To: design team. Kick-off: driverless pallet truck

An integrator of packing lines wants a laser-guided counterbalanced forklift that runs without a driver. He fits each batch to one customer's hall and links it to that hall's conveyors. On every visit to a line the truck must leave an empty pallet and take away a full one.

What it meets:
- Pallets to AS 4068, 1,165 mm square and 140 mm high, with pockets 96 mm high under 22 mm top boards.
- Line stations with two driven decks: empties at 250 mm above the floor, full pallets at 825 mm.
- Buffer stands, open underneath, with decks up to 2,400 mm high.
- Fork hangers to ISO 2328 class 2, and the site's 48 V chargers.

What it must do:
- Carry 1,200 kg in all, 600 mm from the fork faces; loads stand up to 1.7 m tall with their pallet.
- Travel at 1.3 m/s or more and lift at 0.15 m/s or more, laden.
- Work on dry concrete with falls of up to 3 %, and stop within 2 m anywhere on it.
- Share aisles with people, to ISO 3691-4.
- Turn with a pallet on inside a 3.3 m circle.
- Pass 2,800 mm doorways. Without a load, be at most 2,900 mm long, 1,450 mm wide and 3,300 kg.
- Run three shifts: charge unattended, and change batteries without a crane.
- When dead, let its load down and be towed off without power.

We expect to build 60 a year. It is a middle-priced product: cost matters, but a stopped line costs the customer more. We are a steel fabrication shop. We have no press tools, and no machine that can true up a whole welded frame.

## Design

**One visit, two pallets**

The exchange at the line shapes the truck. With one pair of forks, every exchange takes two approaches. Two carriages would do it in one, but need a second lift in the same mast. I put two pairs of forks on one carriage and let the pallet pockets give the freedom. A 40 mm blade in a 96 mm pocket has 56 mm of play.

The decks are 575 mm apart, so I set the blades 546 mm apart. With the empty pallet carried 15 mm above its deck, the upper blades enter 14 mm below the full pallet's top boards. The carriage sinks, the lower conveyor draws the empty pallet off, and the carriage rises with the full one. An optical coupler exchanges the signals.

Both pairs hang on one set of ISO 2328 class 2 bars, the upper at 730 mm centres and the lower at 450 mm. All four arms are bought forgings. The lower shanks hang about 780 mm below their bottom hooks, so they are 60 mm thick. With 600 kg on each blade, that length bends enough to drop the tip about 9 mm; at 40 mm thick it would be 31 mm.

**A mast for a carriage that starts high**

With forks hanging so low, the carriage has only 790 mm of run inside a 2,075 mm mast. In a plain chain mast, carriage and inner mast move equally. It would give 1,580 mm and end with the upper blades at 2,188 mm, while a 2,400 mm deck needs 2,518 mm. A taller mast would cure that, but its head would rise into the navigation laser's view at about station height, even behind a low load.

So I separate the movements. A centre ram lifts the carriage 790 mm through two leaf chains, then two side rams lift the inner mast 1,480 mm. The upper blades run from 608 to 2,878 mm and the lower from 62 to 2,332 mm. The price is a third ram, and a hose and a cable that hang in rolling loops of 106 and 166 mm radius.

The side rams raise 1,200 kg of load, 345 kg of carriage and forks and 235 kg of inner mast with its centre ram: 17.5 kN on two 35 mm plungers, or about 91 bar. The 70 mm centre plunger needs about 80 bar, so it moves first without a sequence valve. The relief valve opens at 120 bar. The pump's 23 L/min gives 0.2 m/s in both stages.

At full lift the inner mast's rollers are only 355 mm apart. The load gives 10.0 kN m, the carriage about 1.2, and the rams, 120 mm behind the rail centre, 2.1. That makes 13.3 kN m, or 19 kN on each roller. The head rollers are rated at 80 kN static. Each 160 x 50 x 15 rail bends with about 50 MPa (6.65 kN m over 133 cm³); the rollers add to that locally in its flanges.

**Keeping the rear wheel on the floor**

Two load wheels sit in short legs, 130 mm behind the fork faces. One steered drive wheel is 1,035 mm behind them. Turned to 90 degrees, it swings the truck about the middle of the load axle.

The battery stands between two bulkheads, and ten 59 kg steel slabs fill the rear corners. I add up 690 kg of chassis, 590 of ballast, 600 of battery, 420 of masts, 345 of carriage and forks and 340 for the rest: about 2,985 kg, against the 2,600 kg I first budgeted. I estimate its centre 527 mm behind the load axle, which gives 1,573 kg m.

The upper pallet stops hold their switches and keep the pallet 75 mm off the shanks, so its centre lies 658 mm out, not 600. It then pulls with 945 kg m, a ratio of 1.67. Without the ballast the truck would barely balance.

**Drive, steering and brakes**

Laden, on a 3 % rise with 2 % rolling resistance, the wheel needs 2.05 kN, or 318 N m. The 4 kW motor and 24:1 gearbox give 385 N m and 1.49 m/s. The motor stands still on the steering axis, so no cable twists.

Steering is hardest empty and at rest, with 14.9 kN on the wheel. At a friction of 0.6 across a 120 mm tyre that is about 270 N m. A 60:1 gear motor and a 19:96 gear pair give 480 N m. The crossed roller bearing is rated at 135 kN static.

Laden, the drive wheel carries only about 600 kg, so it can't do the braking alone. Its brake is set to 10 N m, which is 1.5 kN at the floor. Brakes in the load wheels add 2.9 kN.

**Plate, sheet and the unmachined frame**

At 60 a year I cut parts from plate and sheet. The chassis is mostly laser-cut S355 and S235, welded; rear cover and console are bent DC01; pins and most ram parts are turned, and the gears hobbed. The hood is vacuum-formed ABS, which needs only a simple mould and a 3 degree draft on its lower band. Forks, rollers, wheels, gearbox, motors, pump, battery and sensors are bought. A small I/O board fuses and switches the 24 V branches.

Since neither chassis nor mast can be trued after welding, the mast floats at least 5 mm each way on oversize bolt holes. A 5 mm shim pack at each foot bolt sets it plumb.

**People, batteries and a dead truck**

The front scanners stand outside the legs, where they see along the whole flank; this makes the truck 1,304 mm wide. A third looks out behind. A safety controller cuts the supply to the brakes and the lowering valve.

The battery rolls out sideways over six rollers rated at 300 kg each, and a collector under the floor takes charge. Without power, a knob lowers the load, a lever frees the drive brake, and a key through a hole in each leg frees the wheel brakes.

The battery's own leads leave by a notch in the front bulkhead. Its laser-cut edge would chafe them, so a rubber channel is glued over it. Other power leads and the pressure lines pass the bulkheads through lined holes. Fixed pressure lines are steel pipe.

**Order of assembly**

Chassis, load wheels and ballast come first, then the hydraulics and inverters on the rear bulkhead. The drive unit slides in from behind, followed by the deck, post and controls. The complete mast goes on from the front, then the battery, the forks and last the rear cover. Six screws free that cover for service.

**Check against the brief**

- Exchange in one visit: met on paper where floor and decks are parallel; it depends on the lower conveyor clearing the empty pallet first. To be tested. Missed on a 3 % fall before level decks: that takes 35 mm over a pallet's length, and the blades have 29 (575 - 546). The integrator must agree to level the floor there, or the carriage needs tilting gear.
- AS 4068 pockets, ISO 2328 hangers, 48 V: met.
- 2,400 mm decks: met, 2,518 mm needed and 2,878 available. The lower forks enter too, so a stand must be open from about 400 to 530 mm below its deck.
- 1,200 kg at 600 mm: met by calculation, ratio 1.8, or 1.67 against the stops. To be tested.
- Speeds: met, 1.49 m/s (1.3 asked) and 0.2 m/s (0.15).
- 3 % falls: met for tipping, by calculation; missed for the load wheels. With 1,200 kg at full lift on a 3 % cross fall, one wheel carries about 2,090 kg against its rated 2,000, so above 2 % a full load must stay low. To end that limit, the load wheels must be rated for at least 2,300 kg each, a tenth above that estimate. At the present tyre's load per width that takes 115 mm instead of 100, and the legs have no room for it between the mast's foot and the skirt; wheels, legs and skirt have still to be worked out together. At full lift, with 1,200 kg, it tips forward at just under 9 %, taking mast and forks as stiff. Full braking there would nearly lift the drive wheel, so it may only creep with a raised load. The safety controller holds it to 0.15 m/s while the upper blades are above 1,000 mm, which slows work at high stands. Stopped dead from that speed, the truck could raise its centre by 1.1 mm (0.15² / 2g). Down a 3 % fall, with the centre 1.71 m up and 5.8 % in hand, it tips over only past 2.9 mm (1.71 m x 0.058² / 2). With the blades at 1,000 mm it tips at about 16 %, and full braking comes to 11 %. The wider tyres and legs aren't in the model that follows and hold up its release, as does the test of the creep speed.
- Stopping: about 1.4 m laden, down a 3 % fall (4.46 kN on 4,185 kg, less the slope), leaving out the rotor's inertia and any slip of the drive wheel, which braking lightens. Both, and the way covered before the brakes bite, have still to be added up against the 2 m. To be tested.
- ISO 3691-4: to be tested.
- Turning circle with a pallet: met, 2.98 m of 3.3.
- Height 2,482 mm (limit 2,800), length 2,602 mm with the key in (2,900), width 1,304 mm (1,450): met. A 1.7 m load on the lowered upper forks reaches 2,190 mm (608 - 118 + 1,700), so it passes the doorways too.
- Mass: about 2,985 kg against 3,300, too close for an estimate to settle; to be weighed.
- Unattended charging, battery change, rescue: provided, to be tested. Three shifts: not shown; the energy used has to be worked out against the battery's 18 kWh and the chargers' current.
- 60 a year without press tools or frame machining: met. Cost: not costed; the parts list must be priced before release.

Some weak spots stay open. The upper forks stop at 608 mm, so they can't put a full pallet on the floor or on a deck below 490 mm; the integrator must say whether any buffer stand is that low. There is no tilt or side shift, so the truck itself must line up. I estimate that fork tips sink 24 to 27 mm at the rated load. The scanner shoes clear the floor by only 20 mm, so he must name any sills as well. The long and dropped fork arms are special orders, although their hooks are standard.

design.py (build123d, millimetres) builds the pieces and their assembly, and ends with product, the parts list, where each made piece names the folder of its shop programs. Its other words: bodies: what moves as one, the first standing still; joins: how the copies of a body hold; joints: a tree, each at 0 in the pose drawn; stops: copies that meet at the end of a range; couples: gears, screws, belts and cables; rolls: how it runs on the floor; cables: drawn only; order: each copy with the way it comes from, and how far; show: about six seconds of the product at work; along: threaded on before the wire is fixed; yearly: how many are made in a year; spec: the ratings, loads, sizes and flows of such a product; drives: what moves each axis; tools: tool points with their payload; unit: two parts of one bought reducer or screw. Part 1 of 6:

FILE: design.py
"""Laser-guided counterbalanced forklift with two pairs of forks. +y is towards the fork tips; y = 0 is the back of the rear bulkhead."""
import math
from functools import cache

from build123d import *


SIDES = (1, -1)  # right, left
PITCH = {3: 0.5, 4: 0.7, 5: 0.8, 6: 1, 8: 1.25, 10: 1.5, 12: 1.75, 16: 2}
CLEAR = {3: 3.4, 4: 4.5, 5: 5.5, 6: 6.6, 8: 9, 10: 11, 12: 13.5, 16: 17.5}
UP, DOWN, FORE, AFT, RIGHT, LEFT = (0, 0, 1), (0, 0, -1), (0, 1, 0), (0, -1, 0), (1, 0, 0), (-1, 0, 0)
EDGE_BREAK = 0.4  # cut edges that a hand meets are broken by this much, or tumbled on small pieces; they are drawn square

# Body outline
HALF, GROUND, DECK_Z = 470, 40, 1250
REAR, REAR_R, REAR_ANGLE, CORNER_R = -490, 1700, 10.5, 65
REAR_CENTRE = REAR + REAR_R
ARC_X = REAR_R * math.sin(math.radians(REAR_ANGLE))  # where the rear curve ends and the skirt door meets the side plate
SKIRT_T, SKIRT_LOW, SKIRT_TOP, SEAM = 12, 137, 529, 3
INNER = HALF - SKIRT_T
BAY_REAR, BAY_FRONT, NOSE = 20, 560, 575  # faces of the bulkheads
SILL, LINTEL_Z, LEG_ROOT = 165, 1055, 383
LEG_CURVE = ((700, 301), (830, 210))
FACET_AT, FACET_SLOPE, FACET_ANGLE, FACET_R = (645, 40), 55, 8, 20  # the leg's tip is folded inward
FOOT_REAR, FOOT_FRONT, FOOT_Z = -350, -226, 78
SKIRT_HOLES, LEG_HOLE, LEG_HOLE_AT = ((-316, 162), (-247, 162), (682, 60)), 48, (742, 112)
DOOR_T, DOOR_OVAL, DOOR_OVAL_AT, DOOR_WINDOW, DOOR_WINDOW_AT = 10, (115, 42), (146, 433), (84, 56), (238, 231)
GATE_CROWN, GATE_OVAL, GATE_OVAL_AT = (268, 490), (150, 58), (281, 332)
GUIDE_W, GUIDE_T, GUIDE_TOP, CLIP_Z, CLIP_H, CLIP_T = 14, 12, 480, 230, 130, 3
COVER_T, COVER_LOW, COVER_TOP, COVER_FLANGE = 2, 533, 1140, 42
COVER_SCREW_X, COVER_SCREW_Z = 448, (680, 850, 1025)
GRIP_X, GRIP_CORNER, GRIP_LOW, GRIP_TOP = 375, (425, -305), 660, 1000
DECK_T, BAND_T, BAND_LOW, BAND_INSET, CHAMFER_X, CHAMFER_Y = 4, 3, 1143, 2, 378, -316
BUTTON_Z, BUTTON_AT, BUTTON_HOLE, KEY_Z, BEZEL = 1194, (50, 116), 22.3, 1176, (50, 1)
DATA_PLATE, DATA_PLATE_AT = (136, 60, 1), (92, 1204)
LINTEL_T, LINTEL_FLANGE, TRAY_T = 4, 36, 3
TRAY_TOP = DECK_Z + TRAY_T
TRAY_SCREWS = [(s * 448, y) for s in SIDES for y in (45, 190)] + [(s * 380, 567.5) for s in SIDES]
HOOD_HALF, HOOD_REAR, HOOD_FRONT, HOOD_H, HOOD_BAND, HOOD_T = 462, 240, 555, 204, 30, 3
HOOD_SIDE, HOOD_NOSE, HOOD_R = 23, 31, 90  # leans in degrees, and the rear shoulder's radius
HOOD_SCREW_Y, HOOD_SCREW_Z = (290, 505), 17

# Chassis
FLOOR_Z, FLOOR_T, ROOF_Z, ROOF_T, BAY_WINDOW, BAY_WINDOW_Z = 65, 12, LINTEL_Z + 2, 2, (540, 440, 60), 720
BED_TOP, BED_X, BED_Y, BED_ROLLER_D, BED_AXLE, BED_FLATS = SILL + 3, (70, 210, 350), (BAY_REAR + BAY_FRONT) / 2, 50, 15, 12  # the battery's roller bed
BED_Z, RAIL_T, RAIL_X, RAIL_SPAN = BED_TOP - BED_ROLLER_D / 2, 8, (40, 400), 382
TOE_T, TOE_FRONT, TOE_WINDOW = 20, 825, (180, 150, 30)
LEG_T, LEG_X = 20, (288, 412)
SKID_T, SKID_H, SKID_Z = 16, 30, 420  # bars on both bulkheads that keep the battery in line with its stops
CHEEK_X, CHEEK_T, CHEEK_LOW, BAY_BACK = 240, 25, 100, -338
BALLAST_T, BALLAST_LAYERS, BALLAST_RODS, BALLAST_FLOOR_T = 100, 5, (-60, -280), 20
BALLAST_TOP, BALLAST_X, BALLAST_GAP, BALLAST_TAIL_X = SKIRT_LOW + BALLAST_LAYERS * BALLAST_T, (CHEEK_X + CHEEK_T + INNER) / 2, 5, 295
RIB_X, RIB_T, RIB_Y, PAD_Z, PAD_T = 360, 15, (-385, -215), 52, 20
PAD_BOLTS = ((428, -318), (428, -258))
SEAT_T, SEAT_HALF, SEAT_REAR, GUSSET_X, GUSSET_T, DECK_LUG_X = 12, 135, -325, 118, 10, 400
HOSE_Z, HOSE_HOLE, WINDOW_Z, WINDOW, POWER_HOLE, SENSOR_HOLE = 125, 60, 1170, (180, 80, 20), 40, 30
STOP_X, STOP_Z, STOP_T, STOP_BEND, STOP_REACH, STOP_SCREW_X = (377, 462), (778, 828), 10, 12, 70, (410, 445)
JACK_SCREW, JACK_Y = (10, 12), -35  # a set screw in each battery stop takes up the play
BATTERY_HALF, BATTERY_Y, BATTERY_H, BATTERY_EAR = 375, (40, 540), 680, (130, 45)

# Wheels and drive
AXLE_Y, LOAD_WHEEL_D, LOAD_WHEEL_W, HUB_D, PIN_D, WHEEL_BEARING = 800, 220, 100, 184, 40, (40, 80, 18)
AXLE_Z, WHEEL_GAP, LEG_TIP = LOAD_WHEEL_D / 2, 2, AXLE_Y + 60  # the gap is filled with as many shim rings as it takes
SEAT_GRIP = 0.014  # interference of the bearings' turning outer rings (N7)
WHEEL_X = LEG_X[0] + LEG_T + WHEEL_GAP
WHEEL_BRAKE, WHEEL_BRAKE_PCD, BRAKE_LEAD_ANGLE = (98, 156, 58), 126, 120  # the brake's recess in the hub: both diameters and its depth
RELEASE_ANGLE, RELEASE_KEY = 15, 6  # the brake's release spindle lies this far round from its rear screw, and takes a hexagon key
STEER_Y, DRIVE_D, DRIVE_W, WHEEL_PCD = -235, 310, 120, 110
DRIVE_Z = DRIVE_D / 2
HELICAL_RATIO, BEVEL_RATIO, LAY_X = 24 / 7, 7, -96
MODULE, GEAR_TEETH, PINION_TEETH, BACKLASH, GEAR_W, GEAR_Z, GEAR_PCD, GEAR_BORE = 3, 96, 19, 0.15, 30, 362, 140, 90
GEAR_CENTRES = MODULE * (GEAR_TEETH + PINION_TEETH) / 2
PINION_BORE, PINION_SHOULDER, KEY, KEY_SUNK, KEYWAY = 25, 30, (8, 7, 25), 4, 15.8  # parallel key DIN 6885
SLEW_BORE, SLEW_D, SLEW_W, SLEW_TRACK, SLEW_INNER_PCD, SLEW_OUTER_PCD = 115, 240, 28, 178, 139, 217
SLEW_Z, SPACER_T, PLATE_T, PLATE_REAR, MOTOR_PILOT, SERVO_PILOT = GEAR_Z + GEAR_W, 12, 25, -390, 100, 70
PLATE_Z = SLEW_Z + SLEW_W + SPACER_T
PLATE_TOP, PINION_Z = PLATE_Z + PLATE_T, GEAR_Z + 2
PLATE_BOLTS = [(s * (CHEEK_X + CHEEK_T / 2), y) for s in SIDES for y in (-40, -130, -312)]
DOOR_BOLT, DOOR_DOWEL, DOWEL, LUG_T = (228, -365), (198, -365), (10, 35), 12
MOTOR_PCD, MOTOR_H, MOTOR_SHAFT, SERVO_PCD, BRAKE_H, BRAKE_PCD = 198, 300, 25, 106, 54.9, 132
GEAR_GUARD_T, GEAR_GUARD_Z, GEAR_GUARD_SCREW_X = 2, GEAR_Z - 6, 120

# Mast
CHANNEL_W, CHANNEL_H, CHANNEL_T, MAST_Y = 160, 50, 15, 735
MAST_REAR = MAST_Y - CHANNEL_W / 2
OUTER_X, INNER_X, UPRIGHT_X, UPRIGHT_T = 275, 221, 167, 25  # outer faces of the outer rail, the inner rail and the carriage's uprights
# The mast floats 5 each way on wide holes, at its foot and at its stay. A pack of shims at each foot bolt takes up the rest of both weldments' scatter and sets it plumb
SHIMS, SHIM_X, SHIM_W, SHIM_SLOT, BASE_HOLE, STAY_HOLE = {"thick": 2, "thin": 1}, 112, 90, 28, 28, 22
SHIM_PACK = ("thick", "thin", "thick")
BASE_WASHER, STAY_WASHER = (17, 45, 6), (13, 35, 5)  # DIN 6340
BASE_Z, BASE_T, MAST_TOP, INNER_LOW = GROUND + TOE_T + sum(SHIMS[leaf] for leaf in SHIM_PACK), 20, 2075, 100
BASE_TOP, BASE_HALF, BASE_REAR, BASE_BOLT_X, BASE_BOLT_IN = BASE_Z + BASE_T, OUTER_X + 6, NOSE + 6, 140, 30
BASE_BOLTS = [(s * BASE_BOLT_X, y) for s in SIDES for y in (BASE_REAR + BASE_BOLT_IN, TOE_FRONT - BASE_BOLT_IN)]
STAY_Z, STAY_T, STAY_BOLTS = (1050, 1170), 10, [(s * 325, z) for s in SIDES for z in (1075, 1145)]
HEAD_T, HEAD_Y, HEAD_Z, HEAD_BAR_Z, HEAD_BAR_D, HEAD_BAR_WALL = 20, (458, 790), (1860, 2080), (1972, 2072), 50, 5
RAM_GUSSET_Y, RAM_GUSSET_Z, RAM_GUSSET_T, RAM_COLLAR_T = 563, 1750, 12, 10
# The inner mast runs on two rollers at its own foot and two at the outer mast's head: 1,835 apart when it is down, 355 at full lift
ROLLERS = {"mast": (129.3, 27, 5, 10), "head": (107.7, 24, 1.5, 7)}  # diameter, width, and the lengths of the pin's collar and spigot
STUB_D, STUB_SPIGOT, SIDE_ROLLER = 60, 50, (32, 24)
FOOT_ROLLER_Z, HEAD_ROLLER_Z, CARRIAGE_ROLLERS = 160, 1995, (1130, 1500)
TRACK_W, TRACK_T, TRACK_Y, TRACK_LOW = 30, 15, MAST_REAR + CHANNEL_T + 2, 235  # a bar on each inner rail's back, for the head roller
TRACK_BEVEL = 6  # on both faces of the welded edge, for a K weld right through; the bead on the roller's side is dressed to 3
HEAD_ROLLER_Y = TRACK_Y + TRACK_T + ROLLERS["head"][0] / 2 + 0.15
CARRIER_T, CARRIER_H, CARRIER_SCREWS, ACCESS_HOLE = 10, 144, (68, 116), 18
CARRIER_X = OUTER_X - CHANNEL_T - CARRIER_T
MAST_LIFT, FREE_DOWN, FREE_UP = 1480, 310, 480
CARRIAGE_STOP, CARRIAGE_STOP_L, CARRIAGE_STOP_SCREW = 25, 100, 15  # square bar
TIE_HALF, TIE_T, TIE_H, TOP_TIE_Z, TOP_TIE_T, SEAT_GUSSET_T = 188, 20, 100, 2045, 25, 12
LOW_TIE_Z, SEAT_GUSSET_END = INNER_LOW + 30 + TIE_H, 20  # the lowest tie's top edge; the blunt ends of a seat gusset
SIDE_RAM_X, SIDE_RAM_Y, CENTRE_RAM_Y, RAM_SEAT_Z, ANCHOR_Z = 232, 615, 738, 802, 1360
# rod, tube bore, tube, head, gland thread and its pitch, stroke
RAMS = {"side": (35, 45, 55, 65, 55, 1.5, MAST_LIFT), "centre": (70, 80, 90, 105, 90, 2, (FREE_DOWN + FREE_UP) / 2)}
RAM_FOOT_H, RAM_SPIGOT, RAM_HEAD_H, GLAND_NOSE, GLAND_H, PISTON_H, PORT_Z, SEAL_H = 60, 8, 65, 40, 25, 70, 44, 7
WIPER_W, WIPER_H, WIPER_LIP = 4, 5, (2.75, 2)  # the wiper's snap groove, ISO 6195 type A: depth from the rod and width; the same of the lip that keeps it
BUSH_FLANGE, PORT_FLAT = 4, (3.5, 32)  # the flat under a port's face seal: depth and length
HEAD_SOCKET, THREAD_RELIEF, ROD_LEAD_IN = 20, 12, (4, 30)  # the lead-in's length and angle
PISTON_LAND, PISTON_PILOT, PISTON_FLOOR, PISTON_PORT = 20, 12, 15, 8
PISTON_Z = RAM_FOOT_H + RAM_SPIGOT  # at rest, above the ram's underside
# A side ram's rod pushes the top tie through a spherical washer and its seat, DIN 6319 C and G, and floats 3 each way on a shoulder screw, ISO 7379
ROD_BALL, ROD_SEAT, ROD_END_H = (17, 30, 5.3, 22), (19, 44, 7, 28), 9.3  # bore, outside, height, and the sphere's radius or the cone's rim; both together
ROD_SCREW, ROD_WASHER, ROD_HOLE = (16, 40, 12, 18), (17, 50, 3), 22  # shoulder and its length, thread and its length
# The rated load takes 80 bar in free lift and 91 above it, or about 102 at the pump with friction and line losses.
RELIEF_BAR = 120  # the valve opens at 1,990 kg in free lift and 1,780 above it, and the truck tips at 2,150 kg
SHEAVE_Z, SHEAVE_X, SHEAVE_W, CHAIN_D, CHAIN_R, SHEAVE_PIN, SHEAVE_BEARING = 1715, 60, 40, 15, 65, 25, (25, 62, 25.4)
CHAIN_GROOVE, ANCHOR_RISE, NUT_H = 24, 25, 14.8
ROD_TOP, CHAIN_GUARD_T, PULLEY_X, PULLEY_W, PULLEY_R = 1795, 5, -97, 24, 70
CHAIN_GUARD_Y, CHAIN_GUARD_H, FLAG_X, FLAG_H, CHAIN_GUARD_BOLT = (-50, 45), 70, (15, 50), 205, (-21, 54)

# Carriage and forks: bars and hooks to ISO 2328 class 2; the shanks drop further than that standard's
BAR_HALF, BAR_Y, BAR_T, BAR_TOP, CARRIAGE_H, TOP_BAR_H, LOW_BAR_H, LIP_W, LIP_H = 430, 850, 40, 1562, 407, 90, 120, 16, 13
BAR_LOW, BAR_FACE = BAR_TOP - CARRIAGE_H, BAR_Y + BAR_T
CHAIN_PLATE_Z, CHAIN_PLATE_T, TONGUE = 1180, 25, 15  # each upright's tongue enters between the bars and carries the top one
FORK_T, SHANK_TOP, HEEL_R, HOOK_W, HOOK_D, HOOK_H, LATCH_Y = 40, 1600, 18, 70, 40, 35, 23
DROP_T, HOOK_PLAY, LEAD_GROOVE, LEAD_Y, LEAD_TOP = 60, 3, 6, 9, 1330  # the lower forks' shanks under the carriage; the grooves for the sensors' leads
SHANK_SCREW_Y, SHANK_BOLTS, HOOK_BOLT_X, HOOK_SHOULDER, BAR_BOLT = 25, (1224, 1523), 24, (12, 20), (336, 1537)
# width, centre, top of the blade, blade length, thickness at the tip, length of the taper
FORKS = {"upper": (100, 365, 918, 1150, 20, 600), "lower": (80, 225, 372, 1020, 24, 260)}
PALLET, PALLET_H, PALLET_BOARD, PALLET_Y, CARTON_H = 1165, 140, 22, 1005, 503
FORK_STOP_X, JUNCTION_AT, JUNCTION_H, JUNCTION_SCREW = 418, (-108, 816), 28, 20
PALLET_STOP_Z, PALLET_STOP_T, PALLET_STOP_SCREWS, PALLET_STOP_SLOPE = (922, 1120), 6, (975, 1080), (30, 22)
# A flap in each pallet stop meets the pallet's top board at whatever height the blade enters the pocket
FLAP_W, FLAP_Z, FLAP_TRAVEL, HEEL_CASE, HEEL_SCREW = 40, (928, 1000), 15, (72, 30, 110), (25, 1018)
PADDLE_Y, PADDLE_L, PADDLE_H, PADDLE_RAMP, PALLET_SENSOR_T, PALLET_SENSOR_SCREW = 465, 140, 12, 26, 14, (112, -27)

# Post, console and fittings
POST_W, POST_WALL, POST_Y, POST_TOP, POST_FLANGE, POST_FLANGE_T, POST_BOLT, CAP_T = 160, 5, -200, 2410, 230, 8, 98, 5
POST_BOLTS = [(sx * POST_BOLT, POST_Y + sy * POST_BOLT) for sx in SIDES for sy in SIDES]
POST_LOW = DECK_Z + POST_FLANGE_T
LASER_D, LASER_PCD, LASER_H, LASER_FLANGE, LASER_TAPER, LASER_WINDOW = 96, 118, 72, 3, 8, (14, 62)
BEACON_Z, BEACON_H, LAMP_Z, LAMP_H, LAMP_W, LAMP_EAR = 2326, 108, 2132, 204, 60, 9
CONSOLE_AT, CONSOLE_TURN, CONSOLE_W, CONSOLE_D, CONSOLE_H, CONSOLE_LEAN, CONSOLE_T = (238, -398), 70, 355, 140, 268, 13, 2.5
SCREEN, SCREEN_AT, CONSOLE_BUTTON_X, CONSOLE_BUTTON_V = (212, 160), (198, 152), 48, (205, 162, 138, 100)
CONSOLE_FEET = [(x, y) for x in (40, CONSOLE_W - 40) for y in (35, 105)]
SMALL_BUTTON, SCREEN_FLANGE = 12, 3
MAGNET = (25, 5)  # holds the pendant
CONSOLE_BACK_SCREWS = [(x, z) for x in (40, CONSOLE_W - 40) for z in (17, CONSOLE_H - 17)]
GUARD_Y, GUARD_T, GUARD_X, GUARD_Z, GUARD_LUG_T, GUARD_SCREW_X = 790, 5, (490, 652), (66, 282), 8, 512
SHOE_T, SHOE_NOTCH, SHOE_FRONT, SHOE_POCKET = 20, (492, 543), 915, 84  # the shoe is the guard's lowest strip; the beam sweeps out between the two
SCANNER_W, SCANNER_H, SCANNER_SCREW_X, SCANNER_SCREW_Y, SCANNER_SCREW_Z, SCANNER_Z, REAR_SCANNER = 100, 160, 30, 67, (45, 145), 35, (240, 92)
SCANNER_REAR = GUARD_Y + GUARD_T + GUARD_LUG_T
SCANNER_AT = (GUARD_SCREW_X - SCANNER_SCREW_Y + SCANNER_W / 2, SCANNER_REAR + SCANNER_W / 2)  # the mirror of a front scanner, which faces outward
PLUG_AT, SHELF_X, SHELF_Z, SHELF_T, COUPLER_Y = (432, 1165), (400, 468), 520, 4, 672

# Motor bay and control tray
HEAT_HALF, HEAT_Z, HEAT_T = 255, (700, 1110), 10
HEAT_SCREWS = [(s * 235, z) for s in SIDES for z in (720, 910)]
# centres, and the spacing of the fixing screws across and up
PANEL = {"Inverter": ([(-135, 1020), (135, 1020)], (180, 130)), "Steering inverter": ([(-150, 815)], (130, 90)), "Converter": ([(150, 815)], (130, 90)),
         "Contactor": ([(0, 780)], (70, 0)), "Fuse holder": ([(0, 890)], (0, 90)), "Steering fuse": ([(-120, 905)], (70, 0)), "Converter fuse": ([(120, 905)], (70, 0))}
CONTROLS = {"Computer": ([(-190, 385)], (250, 110)), "Safety controller": ([(60, 385)], (130, 0)), "Radio": ([(-370, 385)], (0, 120))}
BOARD, BOARD_AT, BOARD_HOLES, STANDOFF_H = (150, 90, 1.6), (230, 385), (140, 80), 10
IO_PLUGS = {"supply": 57, "brake": 44.5, "valve": 34, "wheels": 19.5, "charger": 5, "horn": -5.5, "lamps": -20, "safety": -38.5, "computer": -57}  # along the board's rear edge
PUMP_AT, PUMP_Z, PUMP_BRACKET_T, PUMP_BRACKET_W, PUMP_SCREW = (350, -165), 760, 8, 150, 58
PUMP_BOLTS = [(PUMP_AT[0] + s * 50, z) for s in SIDES for z in (682, 714)]
PUMP_MOTOR_H, GEAR_PUMP_L, GEAR_PUMP_BOLTS = 345, 96, [(s * 20, s * 30) for s in SIDES]
TANK_AT, TANK_SCREWS = (-345, 835), (90, 330)
VALVE_AT, VALVE_SCREWS, HORN_AT, COLLECTOR_AT, HEIGHT_ENCODER_AT = (150, 600), (80, 0), (-150, 600), (280, 280), (95, 715)
CHARGE_CONTACTOR_AT, FLOOR_HOLE, CONSOLE_HOLE = (-62, 560), 50, 40
GAUGE_PORT, PRESSURE_SENSOR_L = (-28, -25, 40), 55  # on the valve block
CIRCLIPS = {25: (1.2, 23.9, 4.4, 3)}  # DIN 471: thickness, groove, lug, back
BORE_CIRCLIP = (2, 65, 7.3, 5.5, 8.1)  # DIN 472 for a bore of 62: the same, and the gap
CLINCH = {4: (5.4, 7.9, 2), 5: (6.4, 8.7, 2), 6: (8.7, 11, 4)}  # self-clinching nuts: hole, body, height

# Cable clips. The centre ram's hose and the carriage's cable each hang in a loop that rolls up as the inner mast rises.
CLIP_ARM, CLIP_SEAT, CLIP_LEGS = {14: 14, 7: 12, 5: 11.5}, 2.3, 1.8  # from the cable to the screw, by its diameter; metal and rubber under it; both legs
FIXED_CLIP_Z, BULKHEAD_CLIP_Z = 1110, (950, 420)
LOOP_Z = FIXED_CLIP_Z - MAST_LIFT / 2  # the centre of both bends with the mast down
HOSE_LOOP_X, CABLE_LOOP_X = (85, -125), (170, -160)  # the fixed and the moving leg: radii of 106 and 166
RISER_X, ENCODER_CABLE_X, SCANNER_CABLE_X, BRAKE_CABLE_X, COUPLER_CABLE_X = -5, 110, 365, 375.5, 385
# diameter, x, z, and the side of the screw
STAY_CLIPS = [(14, x, FIXED_CLIP_Z, side) for x, side in ((RISER_X, -1), (HOSE_LOOP_X[0], -1), (CABLE_LOOP_X[0], 1))] + [(5, ENCODER_CABLE_X, FIXED_CLIP_Z, 1)]
BULKHEAD_CLIPS = [(7, s * SCANNER_CABLE_X, z, -s) for s in SIDES for z in BULKHEAD_CLIP_Z] + [(5, COUPLER_CABLE_X, 700, 1), (5, ENCODER_CABLE_X, BULKHEAD_CLIP_Z[1], 1)]
TIE_CLIPS = [(14, x, -TIE_H / 2, -1) for x in (HOSE_LOOP_X[1], CABLE_LOOP_X[1], PULLEY_X)]


# ---------------------------------------------------------------- features
def sin(degrees):
    return math.sin(math.radians(degrees))


def cos(degrees):
    return math.cos(math.radians(degrees))


def tan(degrees):
    return math.tan(math.radians(degrees))


def outline(*corners):
    """A flat face through corners (u, v), or (u, v, radius) where the corner is round."""
    points, ends = [Vector(c[0], c[1]) for c in corners], []
    for k, corner in enumerate(corners):
        p, radius = points[k], corner[2] if len(corner) > 2 else 0
        a, b = (points[k - 1] - p).normalized(), (points[(k + 1) % len(points)] - p).normalized()
        half = math.acos(max(-1, min(1, a.dot(b)))) / 2
        reach = radius / math.tan(half)
        ends.append((p + a * reach, p + (a + b).normalized() * (radius / math.sin(half) - radius), p + b * reach) if radius else (p,))
    edges = []
    for here, following in zip(ends, ends[1:] + ends[:1]):
        if len(here) == 3:
            edges.append(Edge.make_three_point_arc(*here))
        if (here[-1] - following[0]).length > 1e-6:
            edges.append(Edge.make_line(here[-1], following[0]))
    face = Face(Wire(edges))
    return face if face.normal_at().Z > 0 else -face


def oblong(u0, u1, v0, v1, radius=0):
    return outline((u0, v0, radius), (u1, v0, radius), (u1, v1, radius), (u0, v1, radius))


def mirrored(*corners):
    """The corners of a right half, followed by those of the left half."""
    return (*corners, *((-c[0], *c[1:]) for c in corners[::-1] if c[0]))


def strip(t, *corners):
    """The section of bent sheet: one skin runs through the corners (u, v, inside radius), and the metal lies to its left."""
    points = [Vector(c[0], c[1]) for c in corners]
    normals = [Vector(0, 0, 1).cross(b - a).normalized() for a, b in zip(points, points[1:])]
    skin, other = [], []
    for k, p in enumerate(points):
        a, b = normals[max(k - 1, 0)], normals[min(k, len(normals) - 1)]
        q, r = p + (a + b) * (t / (1 + a.dot(b))), corners[k][2] if len(corners[k]) > 2 else 0
        radii = (0, 0) if not r else (r + t, r) if a.cross(b).Z > 0 else (r, r + t)
        skin.append((p.X, p.Y, radii[0]))
        other.append((q.X, q.Y, radii[1]))
    return outline(*skin, *other[::-1])


def fold(part, at, toward, inward, radius, angle):
    """Folds what lies beyond `at`, a point on the inside face, to the side `inward`."""
    at, toward, inward = Vector(at), Vector(toward), Vector(inward)
    knife, axis = Plane(at, z_dir=toward), Axis(at + inward * radius, toward.cross(inward))
    near, far = part.solid().split(knife, Keep.BOTTOM), part.solid().split(knife, Keep.TOP)
    cut = [f for f in far.faces() if all(abs((Vector(v) - at).dot(toward)) < 1e-5 for v in f.vertices())]
    add(near.fuse(*(Solid.revolve(f, angle, axis) for f in cut), far.rotate(axis, angle)), mode=Mode.REPLACE)


def block(x0, x1, y0, y1, z0, z1, mode=Mode.ADD):
    add(Solid.make_box(x1 - x0, y1 - y0, z1 - z0, Plane((x0, y0, z0))), mode=mode)


def boss(d, places, way, length, mode=Mode.ADD):
    add([Solid.make_cylinder(d / 2, length, Plane(p, z_dir=way)) for p in places], mode=mode)


def drill(d, places, way, depth):
    boss(d, places, way, depth, Mode.SUBTRACT)


def blind(d, places, way, depth):
    """Drilled holes that end in the drill's point."""
    cutter = Solid.revolve(Plane.XZ * outline((0, 0), (d / 2, 0), (d / 2, depth), (0, depth + d / 2 / tan(59))), 360, Axis.Z)
    add([aim(p, way) * cutter for p in places], mode=Mode.SUBTRACT)


def tap(d, places, way, depth, pitch=None):
    """Blind tapped holes; the drill runs three pitches deeper."""
    pitch = pitch or PITCH[d]
    drill(d, places, way, depth)
    blind(round(d - pitch + 0.01, 1), places, way, depth + 3 * pitch)


def spin(*profile, mode=Mode.ADD):
    """Revolves a profile of (radius, z) about the z axis."""
    revolve(Plane.XZ * outline(*profile), axis=Axis.Z, mode=mode)


def bush(bore, outside, z0, z1, edge=0.5):
    """The profile of a ring with its four edges chamfered."""
    a, b = bore / 2, outside / 2
    return (a + edge, z0), (b - edge, z0), (b, z0 + edge), (b, z1 - edge), (b - edge, z1), (a + edge, z1), (a, z1 - edge), (a, z0 + edge)


def aim(at, way):
    """A place whose z axis points along `way`."""
    return Location(Plane(at, z_dir=way))


def circle(diameter, count, z=0, start=0, at=(0, 0)):
    return [(at[0] + diameter / 2 * cos(start + k * 360 / count), at[1] + diameter / 2 * sin(start + k * 360 / count), z) for k in range(count)]


def grid(spacing, at=(0, 0)):
    return sorted({(at[0] + a * spacing[0] / 2, at[1] + b * spacing[1] / 2) for a in SIDES for b in SIDES})


def on_x(x, points):
    return [(x, u, v) for u, v in points]


def on_y(y, points):
    return [(u, y, v) for u, v in points]


def on_z(z, points):
    return [(u, v, z) for u, v in points]


def paired(points):
    """Points of the right side, followed by those of the left."""
    return [(s * p[0], *p[1:]) for s in SIDES for p in points]


def rear_line(x, inset=0):
    """y of the rear outline where it runs straight, between the curve and the corner."""
    return REAR_CENTRE - (REAR_R - inset) / cos(REAR_ANGLE) + x * tan(REAR_ANGLE)


def gear_outline(teeth):
    """Involute spur teeth, 20 degrees, with one tooth on +x."""
    pitch_r = MODULE * teeth / 2
    base, root, tip = pitch_r * cos(20), pitch_r - 1.25 * MODULE, pitch_r + MODULE
    involute = lambda r: math.degrees(math.tan(a := math.acos(min(base / r, 1))) - a)
    half = lambda r: math.degrees((math.pi * MODULE / 2 - BACKLASH) / 2 / pitch_r) + involute(pitch_r) - involute(r)
    start, edges = max(base, root), []
    for k in range(teeth):
        at = lambda r, angle: Vector(r * cos(k * 360 / teeth + angle), r * sin(k * 360 / teeth + angle))
        for side in SIDES:
            edges.append(Edge.make_three_point_arc(*(at(r, side * half(r)) for r in (start, (start + tip) / 2, tip))))
            if start > root:
                edges.append(Edge.make_line(at(root, side * half(start)), at(start, side * half(start))))
        edges.append(Edge.make_three_point_arc(at(tip, -half(tip)), at(tip, 0), at(tip, half(tip))))
        edges.append(Edge.make_three_point_arc(at(root, half(start)), at(root, 180 / teeth), at(root, 360 / teeth - half(start))))
    return Face(Wire.combine(edges)[0])


CORNER_REACH = CORNER_R * tan((90 - REAR_ANGLE) / 2)
CORNER_Y = rear_line(HALF) + CORNER_REACH  # where the side's flat ends
CHAMFER_START = Vector(CHAMFER_X, rear_line(CHAMFER_X, BAND_INSET))
CHAMFER_WAY = (Vector(HALF - BAND_INSET, CHAMFER_Y) - CHAMFER_START).normalized()
STOP_BUTTONS, START_BUTTONS = ([aim((s * (p := CHAMFER_START + CHAMFER_WAY * along).X, p.Y, BUTTON_Z), (s * CHAMFER_WAY.Y, -CHAMFER_WAY.X, 0)) for s in SIDES] for along in BUTTON_AT)
KEY_SWITCH = aim((0, REAR + BAND_INSET, KEY_Z), AFT)
CONSOLE = Pos(*CONSOLE_AT, DECK_Z) * Rot(0, 0, CONSOLE_TURN)  # x across its face, y into it
CONSOLE_FACE = Rot(90 - CONSOLE_LEAN, 0, 0)  # x across, y up the slope, z out of the face
CONSOLE_CABLE = (200, 85)
CONSOLE_BUTTONS = [CONSOLE * CONSOLE_FACE * Pos(CONSOLE_BUTTON_X, v) for v in CONSOLE_BUTTON_V]
AERIAL = CONSOLE * Pos(90, 100, CONSOLE_H)
SCREEN_STUDS = grid((SCREEN[0] + 24, SCREEN[1] + 24), SCREEN_AT)


def placed(place, points):
    return [tuple((place * Pos(*p)).position) for p in points]


def pointing(place, way=UP):
    return tuple((place * Pos(*way)).position - place.position)


def unit_screws(table, name):
    centres, spacing = table[name]
    return [p for centre in centres for p in grid(spacing, centre)]


def clip_screws(clips):
    return [(x + side * CLIP_ARM[d], z) for d, x, z, side in clips]


def lamp_screws(z, height):
    return [z + s * (height / 2 + LAMP_EAR) for s in SIDES]


FACET_NORMALS = paired([(cos(FACET_ANGLE), sin(FACET_ANGLE) * sin(FACET_SLOPE), -sin(FACET_ANGLE) * cos(FACET_SLOPE))])


def facet_x(y, z):
    """x of the outer face of the leg's folded tip."""
    beyond = (y - FACET_AT[0]) * sin(FACET_SLOPE) - (z - FACET_AT[1]) * cos(FACET_SLOPE)
    return HALF - (beyond - (FACET_R + SKIRT_T) * tan(FACET_ANGLE / 2)) * tan(FACET_ANGLE)


# ---------------------------------------------------------------- chassis weldment
@cache
def make_right_side_plate():
    tail = CORNER_Y - ((HALF - ARC_X) / cos(REAR_ANGLE) - CORNER_REACH - SEAM / 2)
    (crown, tip), short, notch = LEG_CURVE, SCANNER_REAR - 4, SCANNER_Z + SCANNER_H + 10  # the tip passes over a scanner
    with BuildPart() as plate:
        with BuildSketch(Plane.YZ):
            with BuildLine():
                Polyline(tip, (tip[0], notch), (short, notch), (short, GROUND + 10), (tip[0] - 50, GROUND), (415, GROUND), (415, GROUND + 7), (140, GROUND + 7), (140, GROUND),
                         (FOOT_FRONT + 44, GROUND), (FOOT_FRONT, FOOT_Z), (FOOT_REAR, FOOT_Z), (FOOT_REAR, SKIRT_LOW), (tail, SKIRT_LOW), (tail, SKIRT_TOP),
                         (BAY_REAR, SKIRT_TOP), (BAY_REAR, SILL), (BAY_FRONT, SILL), (BAY_FRONT, LEG_ROOT), (NOSE, LEG_ROOT - 8))
                ThreePointArc((NOSE, LEG_ROOT - 8), crown, tip)
            make_face()
            with Locations(LEG_HOLE_AT):
                Circle(LEG_HOLE / 2, mode=Mode.SUBTRACT)  # a key reaches the wheel brake's rear screw and its release spindle through here
            with Locations(*SKIRT_HOLES):
                Circle(6, mode=Mode.SUBTRACT)
        extrude(amount=-SKIRT_T)
        fold(plate.part, (-SKIRT_T, CORNER_Y, 0), AFT, LEFT, CORNER_R - SKIRT_T, 90 - REAR_ANGLE)
        fold(plate.part, (-SKIRT_T, *FACET_AT), (0, sin(FACET_SLOPE), -cos(FACET_SLOPE)), LEFT, FACET_R, FACET_ANGLE)
    return plate.part


@cache
def make_left_side_plate():
    return mirror(make_right_side_plate(), Plane.YZ)


CHARGE_CONTACTOR_SCREWS = grid(PANEL["Contactor"][1], CHARGE_CONTACTOR_AT)


@cache
def make_rear_bulkhead():
    with BuildPart() as plate:
        with BuildSketch(Plane.XZ):
            add(outline(*mirrored((INNER, FLOOR_Z), (INNER, SKIRT_TOP), (HALF, SKIRT_TOP), (HALF, DECK_Z))))
            with Locations((0, WINDOW_Z)):
                RectangleRounded(*WINDOW, mode=Mode.SUBTRACT)  # cables
            with Locations((0, HOSE_Z)):
                Circle(HOSE_HOLE / 2, mode=Mode.SUBTRACT)
        extrude(amount=-BAY_REAR)
        drill(CLEAR[6], paired([(COVER_SCREW_X, 0, z) for z in COVER_SCREW_Z]), FORE, BAY_REAR)
        drill(8, on_y(0, HEAT_SCREWS + grid(TANK_SCREWS, TANK_AT) + grid(VALVE_SCREWS, VALVE_AT) + [HORN_AT]), FORE, BAY_REAR)
        drill(10, on_y(0, PUMP_BOLTS), FORE, BAY_REAR)
        drill(6, on_y(0, CHARGE_CONTACTOR_SCREWS), FORE, BAY_REAR)
    return plate.part


PLUG_SCREWS = grid((40, 0), PLUG_AT)
SHELF_SCREWS = [(x, SHELF_Z - 35) for x in (SHELF_X[0] + 14, SHELF_X[1] - 32)]
STOP_SCREWS = paired([(x, sum(STOP_Z) / 2) for x in STOP_SCREW_X])
LEAD_NOTCH, CABLE_Z = (420, 1014, LINTEL_Z - 6), 1208
SENSOR_HOLE_X = (SCANNER_CABLE_X + 4, CABLE_LOOP_X[0] - 4, -SCANNER_CABLE_X - 4)


@cache
def make_front_bulkhead():
    x, low, high = LEAD_NOTCH
    t = NOSE - BAY_FRONT
    with BuildPart() as plate:
        with BuildSketch(Plane.XZ):
            add(outline(*mirrored((INNER, GROUND), (INNER, LEG_ROOT), (HALF, LEG_ROOT), (HALF, DECK_Z))))
            add(oblong(x, HALF + 20, low, high, 15), mode=Mode.SUBTRACT)  # the battery's leads leave here
            with Locations((0, BAY_WINDOW_Z)):
                RectangleRounded(*BAY_WINDOW, mode=Mode.SUBTRACT)  # airs the bay
            with Locations((0, HOSE_Z)):
                Circle(HOSE_HOLE / 2, mode=Mode.SUBTRACT)
            with Locations((PLUG_AT[0], CABLE_Z)):
                Circle(POWER_HOLE / 2, mode=Mode.SUBTRACT)  # power
            with Locations(*[(x, CABLE_Z) for x in SENSOR_HOLE_X]):
                Circle(SENSOR_HOLE / 2, mode=Mode.SUBTRACT)  # sensor cables
        extrude(amount=-t)
        drill(12, on_y(0, STAY_BOLTS), FORE, t)
        drill(8, on_y(0, STOP_SCREWS), FORE, t)
        drill(6, on_y(0, PLUG_SCREWS + SHELF_SCREWS), FORE, t)
        drill(5, on_y(0, clip_screws(BULKHEAD_CLIPS)), FORE, t)
        tap(6, [(x, t / 2, DECK_Z) for x, y in TRAY_SCREWS if y > BAY_FRONT], DOWN, 14)
    return plate.part


@cache
def make_notch_strip():
    """A rubber channel over the edge of the leads' notch; its lips lie on both faces of the bulkhead."""
    x, low, high = LEAD_NOTCH
    t, lip = NOSE - BAY_FRONT, 2

    def opening(out, end=HALF):
        return outline((end, low - out), (end, high + out), (x - out, high + out, 15 + out), (x - out, low - out, 15 + out))

    with BuildPart() as channel:
        for y, out, deep in ((-lip, 4, lip), (0, 0, t), (t, 4, lip)):
            extrude(Plane.XZ.offset(-y) * opening(out), amount=-deep)
        extrude(Plane.XZ.offset(lip) * opening(-1.5, HALF + 1), amount=-t - 2 * lip, mode=Mode.SUBTRACT)
    return channel.part


COLLECTOR_SCREWS = grid((0, 190), COLLECTOR_AT)


@cache
def make_floor():
    with BuildPart() as plate:
        with BuildSketch():
            add(oblong(-INNER, INNER, BAY_REAR, BAY_FRONT))
            with Locations(COLLECTOR_AT):
                Circle(FLOOR_HOLE / 2, mode=Mode.SUBTRACT)  # charging leads
        extrude(amount=FLOOR_T)
        drill(8, on_z(0, COLLECTOR_SCREWS), UP, FLOOR_T)
    return plate.part


@cache
def make_bay_roof():
    """Welded tight all round, it shuts the cables and the hood off from the battery's gas, which spills out under both lintels"""
    with BuildPart() as roof:
        extrude(oblong(LINTEL_T - HALF, HALF - LINTEL_T, BAY_REAR, BAY_FRONT), amount=ROOF_T)
    return roof.part


@cache
def make_battery_rail():
    """The flats of the rollers' axles drop into its slots."""
    half, seat = BED_FLATS / 2 + 0.2, BED_Z - BED_AXLE / 2
    with BuildPart() as rail:
        with BuildSketch(Plane.XZ):
            add(outline((RAIL_X[0], FLOOR_Z + FLOOR_T), (RAIL_X[1], FLOOR_Z + FLOOR_T), (RAIL_X[1], SILL - 5, 8), (RAIL_X[0], SILL - 5, 8)))
            add([oblong(x - half, x + half, seat, SILL) for x in BED_X], mode=Mode.SUBTRACT)
        extrude(amount=RAIL_T / 2, both=True)
    return rail.part


@cache
def make_bed_axle():
    """Along z, about its middle."""
    r, inside, end = BED_AXLE / 2, RAIL_SPAN / 2 - 0.5, RAIL_SPAN / 2 + RAIL_T + 3
    with BuildPart() as axle:
        spin((0, -end), (r, -end), (r, -inside), (r + 4, -inside), (r + 4, 2 - inside), (r, 2 - inside), (r, inside - 2), (r + 4, inside - 2), (r + 4, inside), (r, inside), (r, end), (0, end))
        for x in (BED_FLATS / 2, -BED_FLATS / 2 - r):
            for z in (inside, -end):
                block(x, x + r, -r, r, z, z + end - inside, Mode.SUBTRACT)
    return axle.part


@cache
def make_bed_roller():
    half = RAIL_SPAN / 2 - 2.6
    with BuildPart() as roller:
        spin(*bush(BED_AXLE + 0.1, BED_ROLLER_D, -half, half, 1))
    return roller.part


@cache
def make_gate_guide():
    with BuildPart() as guide:
        extrude(Plane.YZ * oblong(0, GUIDE_W, SILL, GUIDE_TOP), amount=GUIDE_T)
    return guide.part


@cache
def make_battery_skid():
    """Its back, at -y, is welded to a bulkhead; the mitred ends lead the battery in."""
    half = SKID_T / 2
    with BuildPart() as skid:
        extrude(outline(*mirrored((BATTERY_HALF + half, -half), (BATTERY_HALF - half, half))), amount=SKID_H / 2, both=True)
    return skid.part


@cache
def make_toe_plate():
    with BuildPart() as plate:
        with BuildSketch():
            add(oblong(-LEG_X[0], LEG_X[0], NOSE, TOE_FRONT))
            with Locations((0, (NOSE + TOE_FRONT) / 2)):
                RectangleRounded(*TOE_WINDOW, mode=Mode.SUBTRACT)  # the shims are reached through here
        extrude(amount=TOE_T)
        drill(16, on_z(0, BASE_BOLTS), UP, TOE_T)
        drill(32, paired([(SIDE_RAM_X, SIDE_RAM_Y, 0)]), UP, TOE_T)  # room for the rams' screws
    return plate.part


WHEEL_BRAKE_SCREWS = [p[:2] for p in circle(WHEEL_BRAKE_PCD, 3, start=180, at=(AXLE_Y, AXLE_Z))]
BRAKE_LEAD = circle(WHEEL_BRAKE_PCD, 1, start=BRAKE_LEAD_ANGLE, at=(AXLE_Y, AXLE_Z))[0][:2]
RELEASE_HOLES = [circle(WHEEL_BRAKE_PCD, 1, start=180 + s * RELEASE_ANGLE, at=(AXLE_Y, AXLE_Z))[0][:2] for s in SIDES]


def leg_plate():
    """The wheel's pin comes up into its slot and bears on the slot's end; a screw from the front edge enters the pin's cross hole."""
    r = PIN_D / 2 + 0.2
    with BuildSketch(Plane.YZ) as side:
        add(outline((NOSE, GROUND), (AXLE_Y - r, GROUND, 3), (AXLE_Y - r, AXLE_Z), (AXLE_Y + r, AXLE_Z), (AXLE_Y + r, GROUND, 3), (LEG_TIP, GROUND, 25), (LEG_TIP, AXLE_Z + 75, 40), (NOSE, 330)))
        with Locations((AXLE_Y, AXLE_Z)):
            Circle(r, mode=Mode.SUBTRACT)
    extrude(side.sketch, amount=LEG_T)
    drill(CLEAR[10], [(LEG_T / 2, LEG_TIP, AXLE_Z)], AFT, 24)
    drill(10, [(LEG_T / 2, LEG_TIP, AXLE_Z)], AFT, LEG_TIP - AXLE_Y)


@cache
def make_inner_leg_plate():
    with BuildPart() as plate:
        leg_plate()
    return plate.part


@cache
def make_outer_leg_plate():
    with BuildPart() as plate:
        leg_plate()
        drill(CLEAR[8], on_x(0, WHEEL_BRAKE_SCREWS), RIGHT, LEG_T)
        drill(16, on_x(0, [BRAKE_LEAD]), RIGHT, LEG_T)
        drill(11, on_x(0, RELEASE_HOLES), RIGHT, LEG_T)  # for the release key: the upper one on the right side, the lower on the left
    return plate.part


@cache
def make_cheek():
    with BuildPart() as plate:
        extrude(Plane.YZ * oblong(BAY_BACK, 0, CHEEK_LOW, PLATE_Z), amount=CHEEK_T)
        tap(12, [(CHEEK_T / 2, y, PLATE_Z) for x, y in PLATE_BOLTS if x > 0], DOWN, 25)
    return plate.part


@cache
def make_ballast_floor():
    half = (INNER - CHEEK_X - CHEEK_T) / 2
    with BuildPart() as plate:
        extrude(oblong(-half, half, BAY_BACK, 0), amount=BALLAST_FLOOR_T)
        drill(16, [(0, y, 0) for y in BALLAST_RODS], UP, BALLAST_FLOOR_T)
    return plate.part


@cache
def make_foot_rib():
    low, under = PAD_Z + PAD_T, SKIRT_LOW - BALLAST_FLOOR_T
    with BuildPart() as rib:
        extrude(Plane.YZ * outline((RIB_Y[0], low), (RIB_Y[1], low), (RIB_Y[1], under), (BAY_BACK, under), (BAY_BACK, SKIRT_LOW), (RIB_Y[0], SKIRT_LOW)), amount=RIB_T)
    return rib.part


FOOT_SEAT_X = (RIB_X + RIB_T + INNER) / 2


@cache
def make_foot_seat():
    half = INNER - FOOT_SEAT_X
    with BuildPart() as seat:
        extrude(oblong(-half, half, FOOT_REAR + 5, FOOT_FRONT - 5), amount=PAD_T)
        drill(12, [(x - FOOT_SEAT_X, y, 0) for x, y in PAD_BOLTS], UP, PAD_T)
    return seat.part


@cache
def make_stabiliser_pad():
    with BuildPart() as pad:
        extrude(outline((395, -370, 8), (470, -400, 8), (505, -372, 8), (498, -232, 8), (395, -232, 8)), amount=PAD_T)
        drill(CLEAR[12], on_z(0, PAD_BOLTS), UP, PAD_T)
    return pad.part


REAR_SCANNER_SCREWS = [(REAR_SCANNER[0] - SCANNER_SCREW_X, REAR_SCANNER[1] + z) for z in SCANNER_SCREW_Z]


@cache
def make_scanner_lug():
    with BuildPart() as lug:
        extrude(Plane.XZ * outline((190, 115, 10), (CHEEK_X, 115), (CHEEK_X, 260), (190, 260, 10)), amount=-GUARD_LUG_T)
        drill(CLEAR[8], on_y(0, REAR_SCANNER_SCREWS), FORE, GUARD_LUG_T)
    return lug.part


GUARD_SCREWS = [(GUARD_SCREW_X, SCANNER_Z + z) for z in SCANNER_SCREW_Z]


@cache
def make_guard_lug():
    """Its foot carries the scanner's shoe, inboard of the beam that runs straight aft."""
    y, foot, low, high = GUARD_Y + GUARD_T, SCANNER_AT[0] - 10, GUARD_Z[0], 198
    with BuildPart() as lug:
        extrude(Plane.XZ * outline((facet_x(y, GROUND), GROUND), (foot, GROUND), (foot, low, 5), (535, low, 10), (535, high, 10), (facet_x(y, high), high, 10)), amount=-GUARD_LUG_T)
        drill(CLEAR[8], on_y(0, GUARD_SCREWS), FORE, GUARD_LUG_T)
    return lug.part


@cache
def make_scanner_shoe():
    """Lies under the scan plane, round the scanner's window."""
    (a, b), (x, y), tip = SHOE_NOTCH, SCANNER_AT, GUARD_X[1] - 12
    heel, toe, pin = facet_x(GUARD_Y, GROUND), LEG_X[1] + 2, AXLE_Y + PIN_D / 2 + 3
    with BuildPart() as shoe:
        with BuildSketch():
            add(outline((heel, GUARD_Y, 3), (a, GUARD_Y, 3), (a, y), (b, y), (b, GUARD_Y, 3), (tip, GUARD_Y, 10), (tip - 60, SHOE_FRONT, 40), (toe, SHOE_FRONT, 25), (toe, pin, 3), (heel, pin, 5)))
            with Locations((x, y)):
                Circle(SHOE_POCKET / 2, mode=Mode.SUBTRACT)
        extrude(amount=SHOE_T)
    return shoe.part


@cache
def make_post_seat():
    with BuildPart() as seat:
        with BuildSketch():
            add(outline(*mirrored((SEAT_HALF, SEAT_REAR, 15), (SEAT_HALF, 0))))
            with Locations((0, POST_Y)):
                Circle(45, mode=Mode.SUBTRACT)
        extrude(amount=SEAT_T)
        drill(10, on_z(0, POST_BOLTS), UP, SEAT_T)
    return seat.part


@cache
def make_post_gusset():
    with BuildPart() as gusset:
        extrude(Plane.YZ * outline((0, 0), (SEAT_REAR + 15, 0), (SEAT_REAR + 15, -25), (0, -110)), amount=GUSSET_T)
    return gusset.part


DECK_SCREWS = paired([(DECK_LUG_X, -32)])


@cache
def make_deck_lug():
    with BuildPart() as lug:
        extrude(outline(*mirrored((25, -52, 10), (25, 0))), amount=SEAT_T)
        drill(6, [(0, DECK_SCREWS[0][1], 0)], UP, SEAT_T)
    return lug.part

@cache
def make_right_lintel():
    tab = 438
    with BuildPart() as panel:
        extrude(Plane.XZ * strip(LINTEL_T, (0, LINTEL_Z - 22), (0, DECK_Z, LINTEL_T), (-LINTEL_FLANGE, DECK_Z)), amount=BAY_REAR - BAY_FRONT)
        below = outline((-10, LINTEL_Z), (tab - BAY_REAR - 24, LINTEL_Z), (tab - BAY_REAR - 24, LINTEL_Z - 22, 10), (tab - BAY_REAR + 24, LINTEL_Z - 22, 10),
                        (tab - BAY_REAR + 24, LINTEL_Z), (BAY_FRONT, LINTEL_Z), (BAY_FRONT, LINTEL_Z - 40), (-10, LINTEL_Z - 40))
        extrude(Plane.YZ * below, amount=-LINTEL_T, mode=Mode.SUBTRACT)
        drill(16, [(0, tab - BAY_REAR, LINTEL_Z - 8)], LEFT, LINTEL_T)  # eye for tying up the battery's leads
        drill(CLINCH[6][0], [(x - HALF, y - BAY_REAR, DECK_Z) for x, y in TRAY_SCREWS if x > 0 and y < BAY_FRONT], DOWN, LINTEL_T)
    return panel.part


@cache
def make_left_lintel():
    return mirror(make_right_lintel(), Plane.YZ)


@cache
def make_data_plate():
    with BuildPart() as plate:
        with BuildSketch():
            RectangleRounded(*DATA_PLATE[:2], 3)
        extrude(amount=DATA_PLATE[2])
    return plate.part


@cache
def make_ballast_plate():
    """It fills a rear corner from the cheek to the skirt; its tail passes the rear scanner."""
    near, far, inset = CHEEK_X + CHEEK_T + BALLAST_GAP, INNER - BALLAST_GAP, SKIRT_T + BALLAST_GAP
    with BuildPart() as plate:
        extrude(outline((near, -BALLAST_GAP, 12), (near, BAY_BACK + 2, 8), (BALLAST_TAIL_X, BAY_BACK + 2, 8), (BALLAST_TAIL_X, rear_line(BALLAST_TAIL_X, inset), 12),
                        (far, rear_line(far, inset), CORNER_R - inset), (far, -BALLAST_GAP, 12)), amount=BALLAST_T)
        drill(18, [(BALLAST_X, y, 0) for y in BALLAST_RODS], UP, BALLAST_T)
    return plate.part


# ---------------------------------------------------------------- doors and covers
@cache
def make_skirt_door():
    """Built about the centre of the rear curve."""
    span = REAR_ANGLE - math.degrees(SEAM / 2 / REAR_R)
    openings = [(s * DOOR_OVAL_AT[0], DOOR_OVAL_AT[1], DOOR_OVAL, True) for s in SIDES] + [(*DOOR_WINDOW_AT, DOOR_WINDOW, False)]
    with BuildPart() as door:
        revolve(Rot(0, 0, -90 - span) * (Plane.XZ * oblong(REAR_R - DOOR_T, REAR_R, SKIRT_LOW, SKIRT_TOP)), axis=Axis.Z, revolution_arc=2 * span)
        for x, z, (w, h), oval in openings:
            sections = []
            for r in (REAR_R + 2, REAR_R - DOOR_T - 3):  # cut in the flat, so their edges are radial
                half = w / 2 * r / REAR_R
                shape = Face(Wire(Edge.make_ellipse(half, h / 2))) if oval else oblong(-half, half, -h / 2, h / 2, 5)
                sections.append(Rot(0, 0, math.degrees(math.asin(x / REAR_R))) * Pos(0, -r, z) * (Plane.XZ * shape))
            loft(sections, mode=Mode.SUBTRACT)
    return door.part


@cache
def make_door_lug():
    """Its dowel hooks into the drive plate, so the door stays up with its screws out."""
    (x, y), inside = DOOR_BOLT, DOOR_DOWEL[0] - 20
    edge = [(u, REAR_CENTRE - math.sqrt((REAR_R - DOOR_T) ** 2 - u * u)) for u in (inside, x + 45)]
    with BuildPart() as lug:
        extrude(outline(*edge, (x + 25, y + 24, 10), (inside, y + 24, 10)), amount=LUG_T)
        drill(CLEAR[12], [(x, y, 0)], UP, LUG_T)
        drill(DOWEL[0], [(*DOOR_DOWEL, 0)], UP, LUG_T)
    return lug.part


@cache
def make_battery_gate():
    rear, front = BAY_REAR + 2, BAY_FRONT - 2
    with BuildPart() as gate:
        with BuildSketch(Plane.YZ):
            with BuildLine():
                Polyline((rear, SKIRT_TOP), (rear, SILL), (front, SILL), (front, LEG_ROOT))
                ThreePointArc((front, LEG_ROOT), GATE_CROWN, (rear, SKIRT_TOP))
            make_face()
            with Locations(GATE_OVAL_AT):
                Ellipse(GATE_OVAL[0] / 2, GATE_OVAL[1] / 2, mode=Mode.SUBTRACT)
        extrude(amount=SKIRT_T)
    return gate.part


@cache
def make_gate_clip():
    """Hooks behind a gate guide; the origin is on the gate's back, at the bulkhead."""
    with BuildPart() as clip:
        extrude(strip(CLIP_T, (0, GUIDE_W + 5), (-GUIDE_T - 4, GUIDE_W + 5, CLIP_T), (-GUIDE_T - 4, 2)), amount=CLIP_H / 2, both=True)
    return clip.part


@cache
def make_battery_stop():
    """An angle; its free leg lies along the battery's side."""
    with BuildPart() as stop:
        extrude(Pos(0, 0, STOP_Z[0]) * strip(STOP_T, (STOP_X[1], 0), (STOP_X[0], 0, STOP_BEND), (STOP_X[0], -STOP_REACH)), amount=STOP_Z[1] - STOP_Z[0])
        drill(CLEAR[8], on_y(0, STOP_SCREWS[:2]), AFT, STOP_T)
        drill(JACK_SCREW[0], [(STOP_X[0], JACK_Y, sum(STOP_Z) / 2)], RIGHT, STOP_T)
    return stop.part


GRIP_START = (GRIP_X, rear_line(GRIP_X, COVER_T))


@cache
def make_rear_cover():
    x, y = GRIP_START
    right = [(0, rear_line(0), REAR_R - COVER_T), (HALF, rear_line(HALF), CORNER_R - COVER_T), (HALF, 0, COVER_T), (HALF - COVER_FLANGE, 0)]
    notch = [(x + 40 * sin(REAR_ANGLE), y - 40 * cos(REAR_ANGLE)), (x - 40 * sin(REAR_ANGLE), y + 40 * cos(REAR_ANGLE)), GRIP_CORNER, (HALF + 10, GRIP_CORNER[1]), (HALF + 10, REAR)]
    with BuildPart() as cover:
        extrude(strip(COVER_T, *[(-c[0], *c[1:]) for c in right[:0:-1]], *right), amount=COVER_TOP - COVER_LOW)
        for s in SIDES:
            extrude(Pos(0, 0, GRIP_LOW - COVER_LOW) * outline(*[(s * u, v) for u, v in notch]), amount=GRIP_TOP - GRIP_LOW, mode=Mode.SUBTRACT)
        block(-HALF - 1, HALF + 1, -2 * COVER_T - 0.5, 1, 0, BALLAST_TOP + 13 - COVER_LOW, Mode.SUBTRACT)  # the flanges pass over the ballast when the cover is drawn off
        drill(CLINCH[6][0], paired([(COVER_SCREW_X, 0, z - COVER_LOW) for z in COVER_SCREW_Z]), AFT, COVER_T)
    return cover.part


@cache
def make_grip_wall():
    start = Vector(*GRIP_START) + (Vector(*GRIP_CORNER) - Vector(*GRIP_START)).normalized() * 0.1
    with BuildPart() as wall:
        extrude(strip(COVER_T, (start.X, start.Y), (*GRIP_CORNER, 4), (HALF - COVER_T, GRIP_CORNER[1])), amount=(GRIP_TOP - GRIP_LOW) / 2 + COVER_T, both=True)
    return wall.part


@cache
def make_corner_ledge():
    inside = HALF - COVER_T
    with BuildPart() as ledge:
        extrude(outline(GRIP_START, (inside, rear_line(inside, COVER_T), CORNER_R - COVER_T), (inside, GRIP_CORNER[1]), (*GRIP_CORNER, 4)), amount=COVER_T)
    return ledge.part
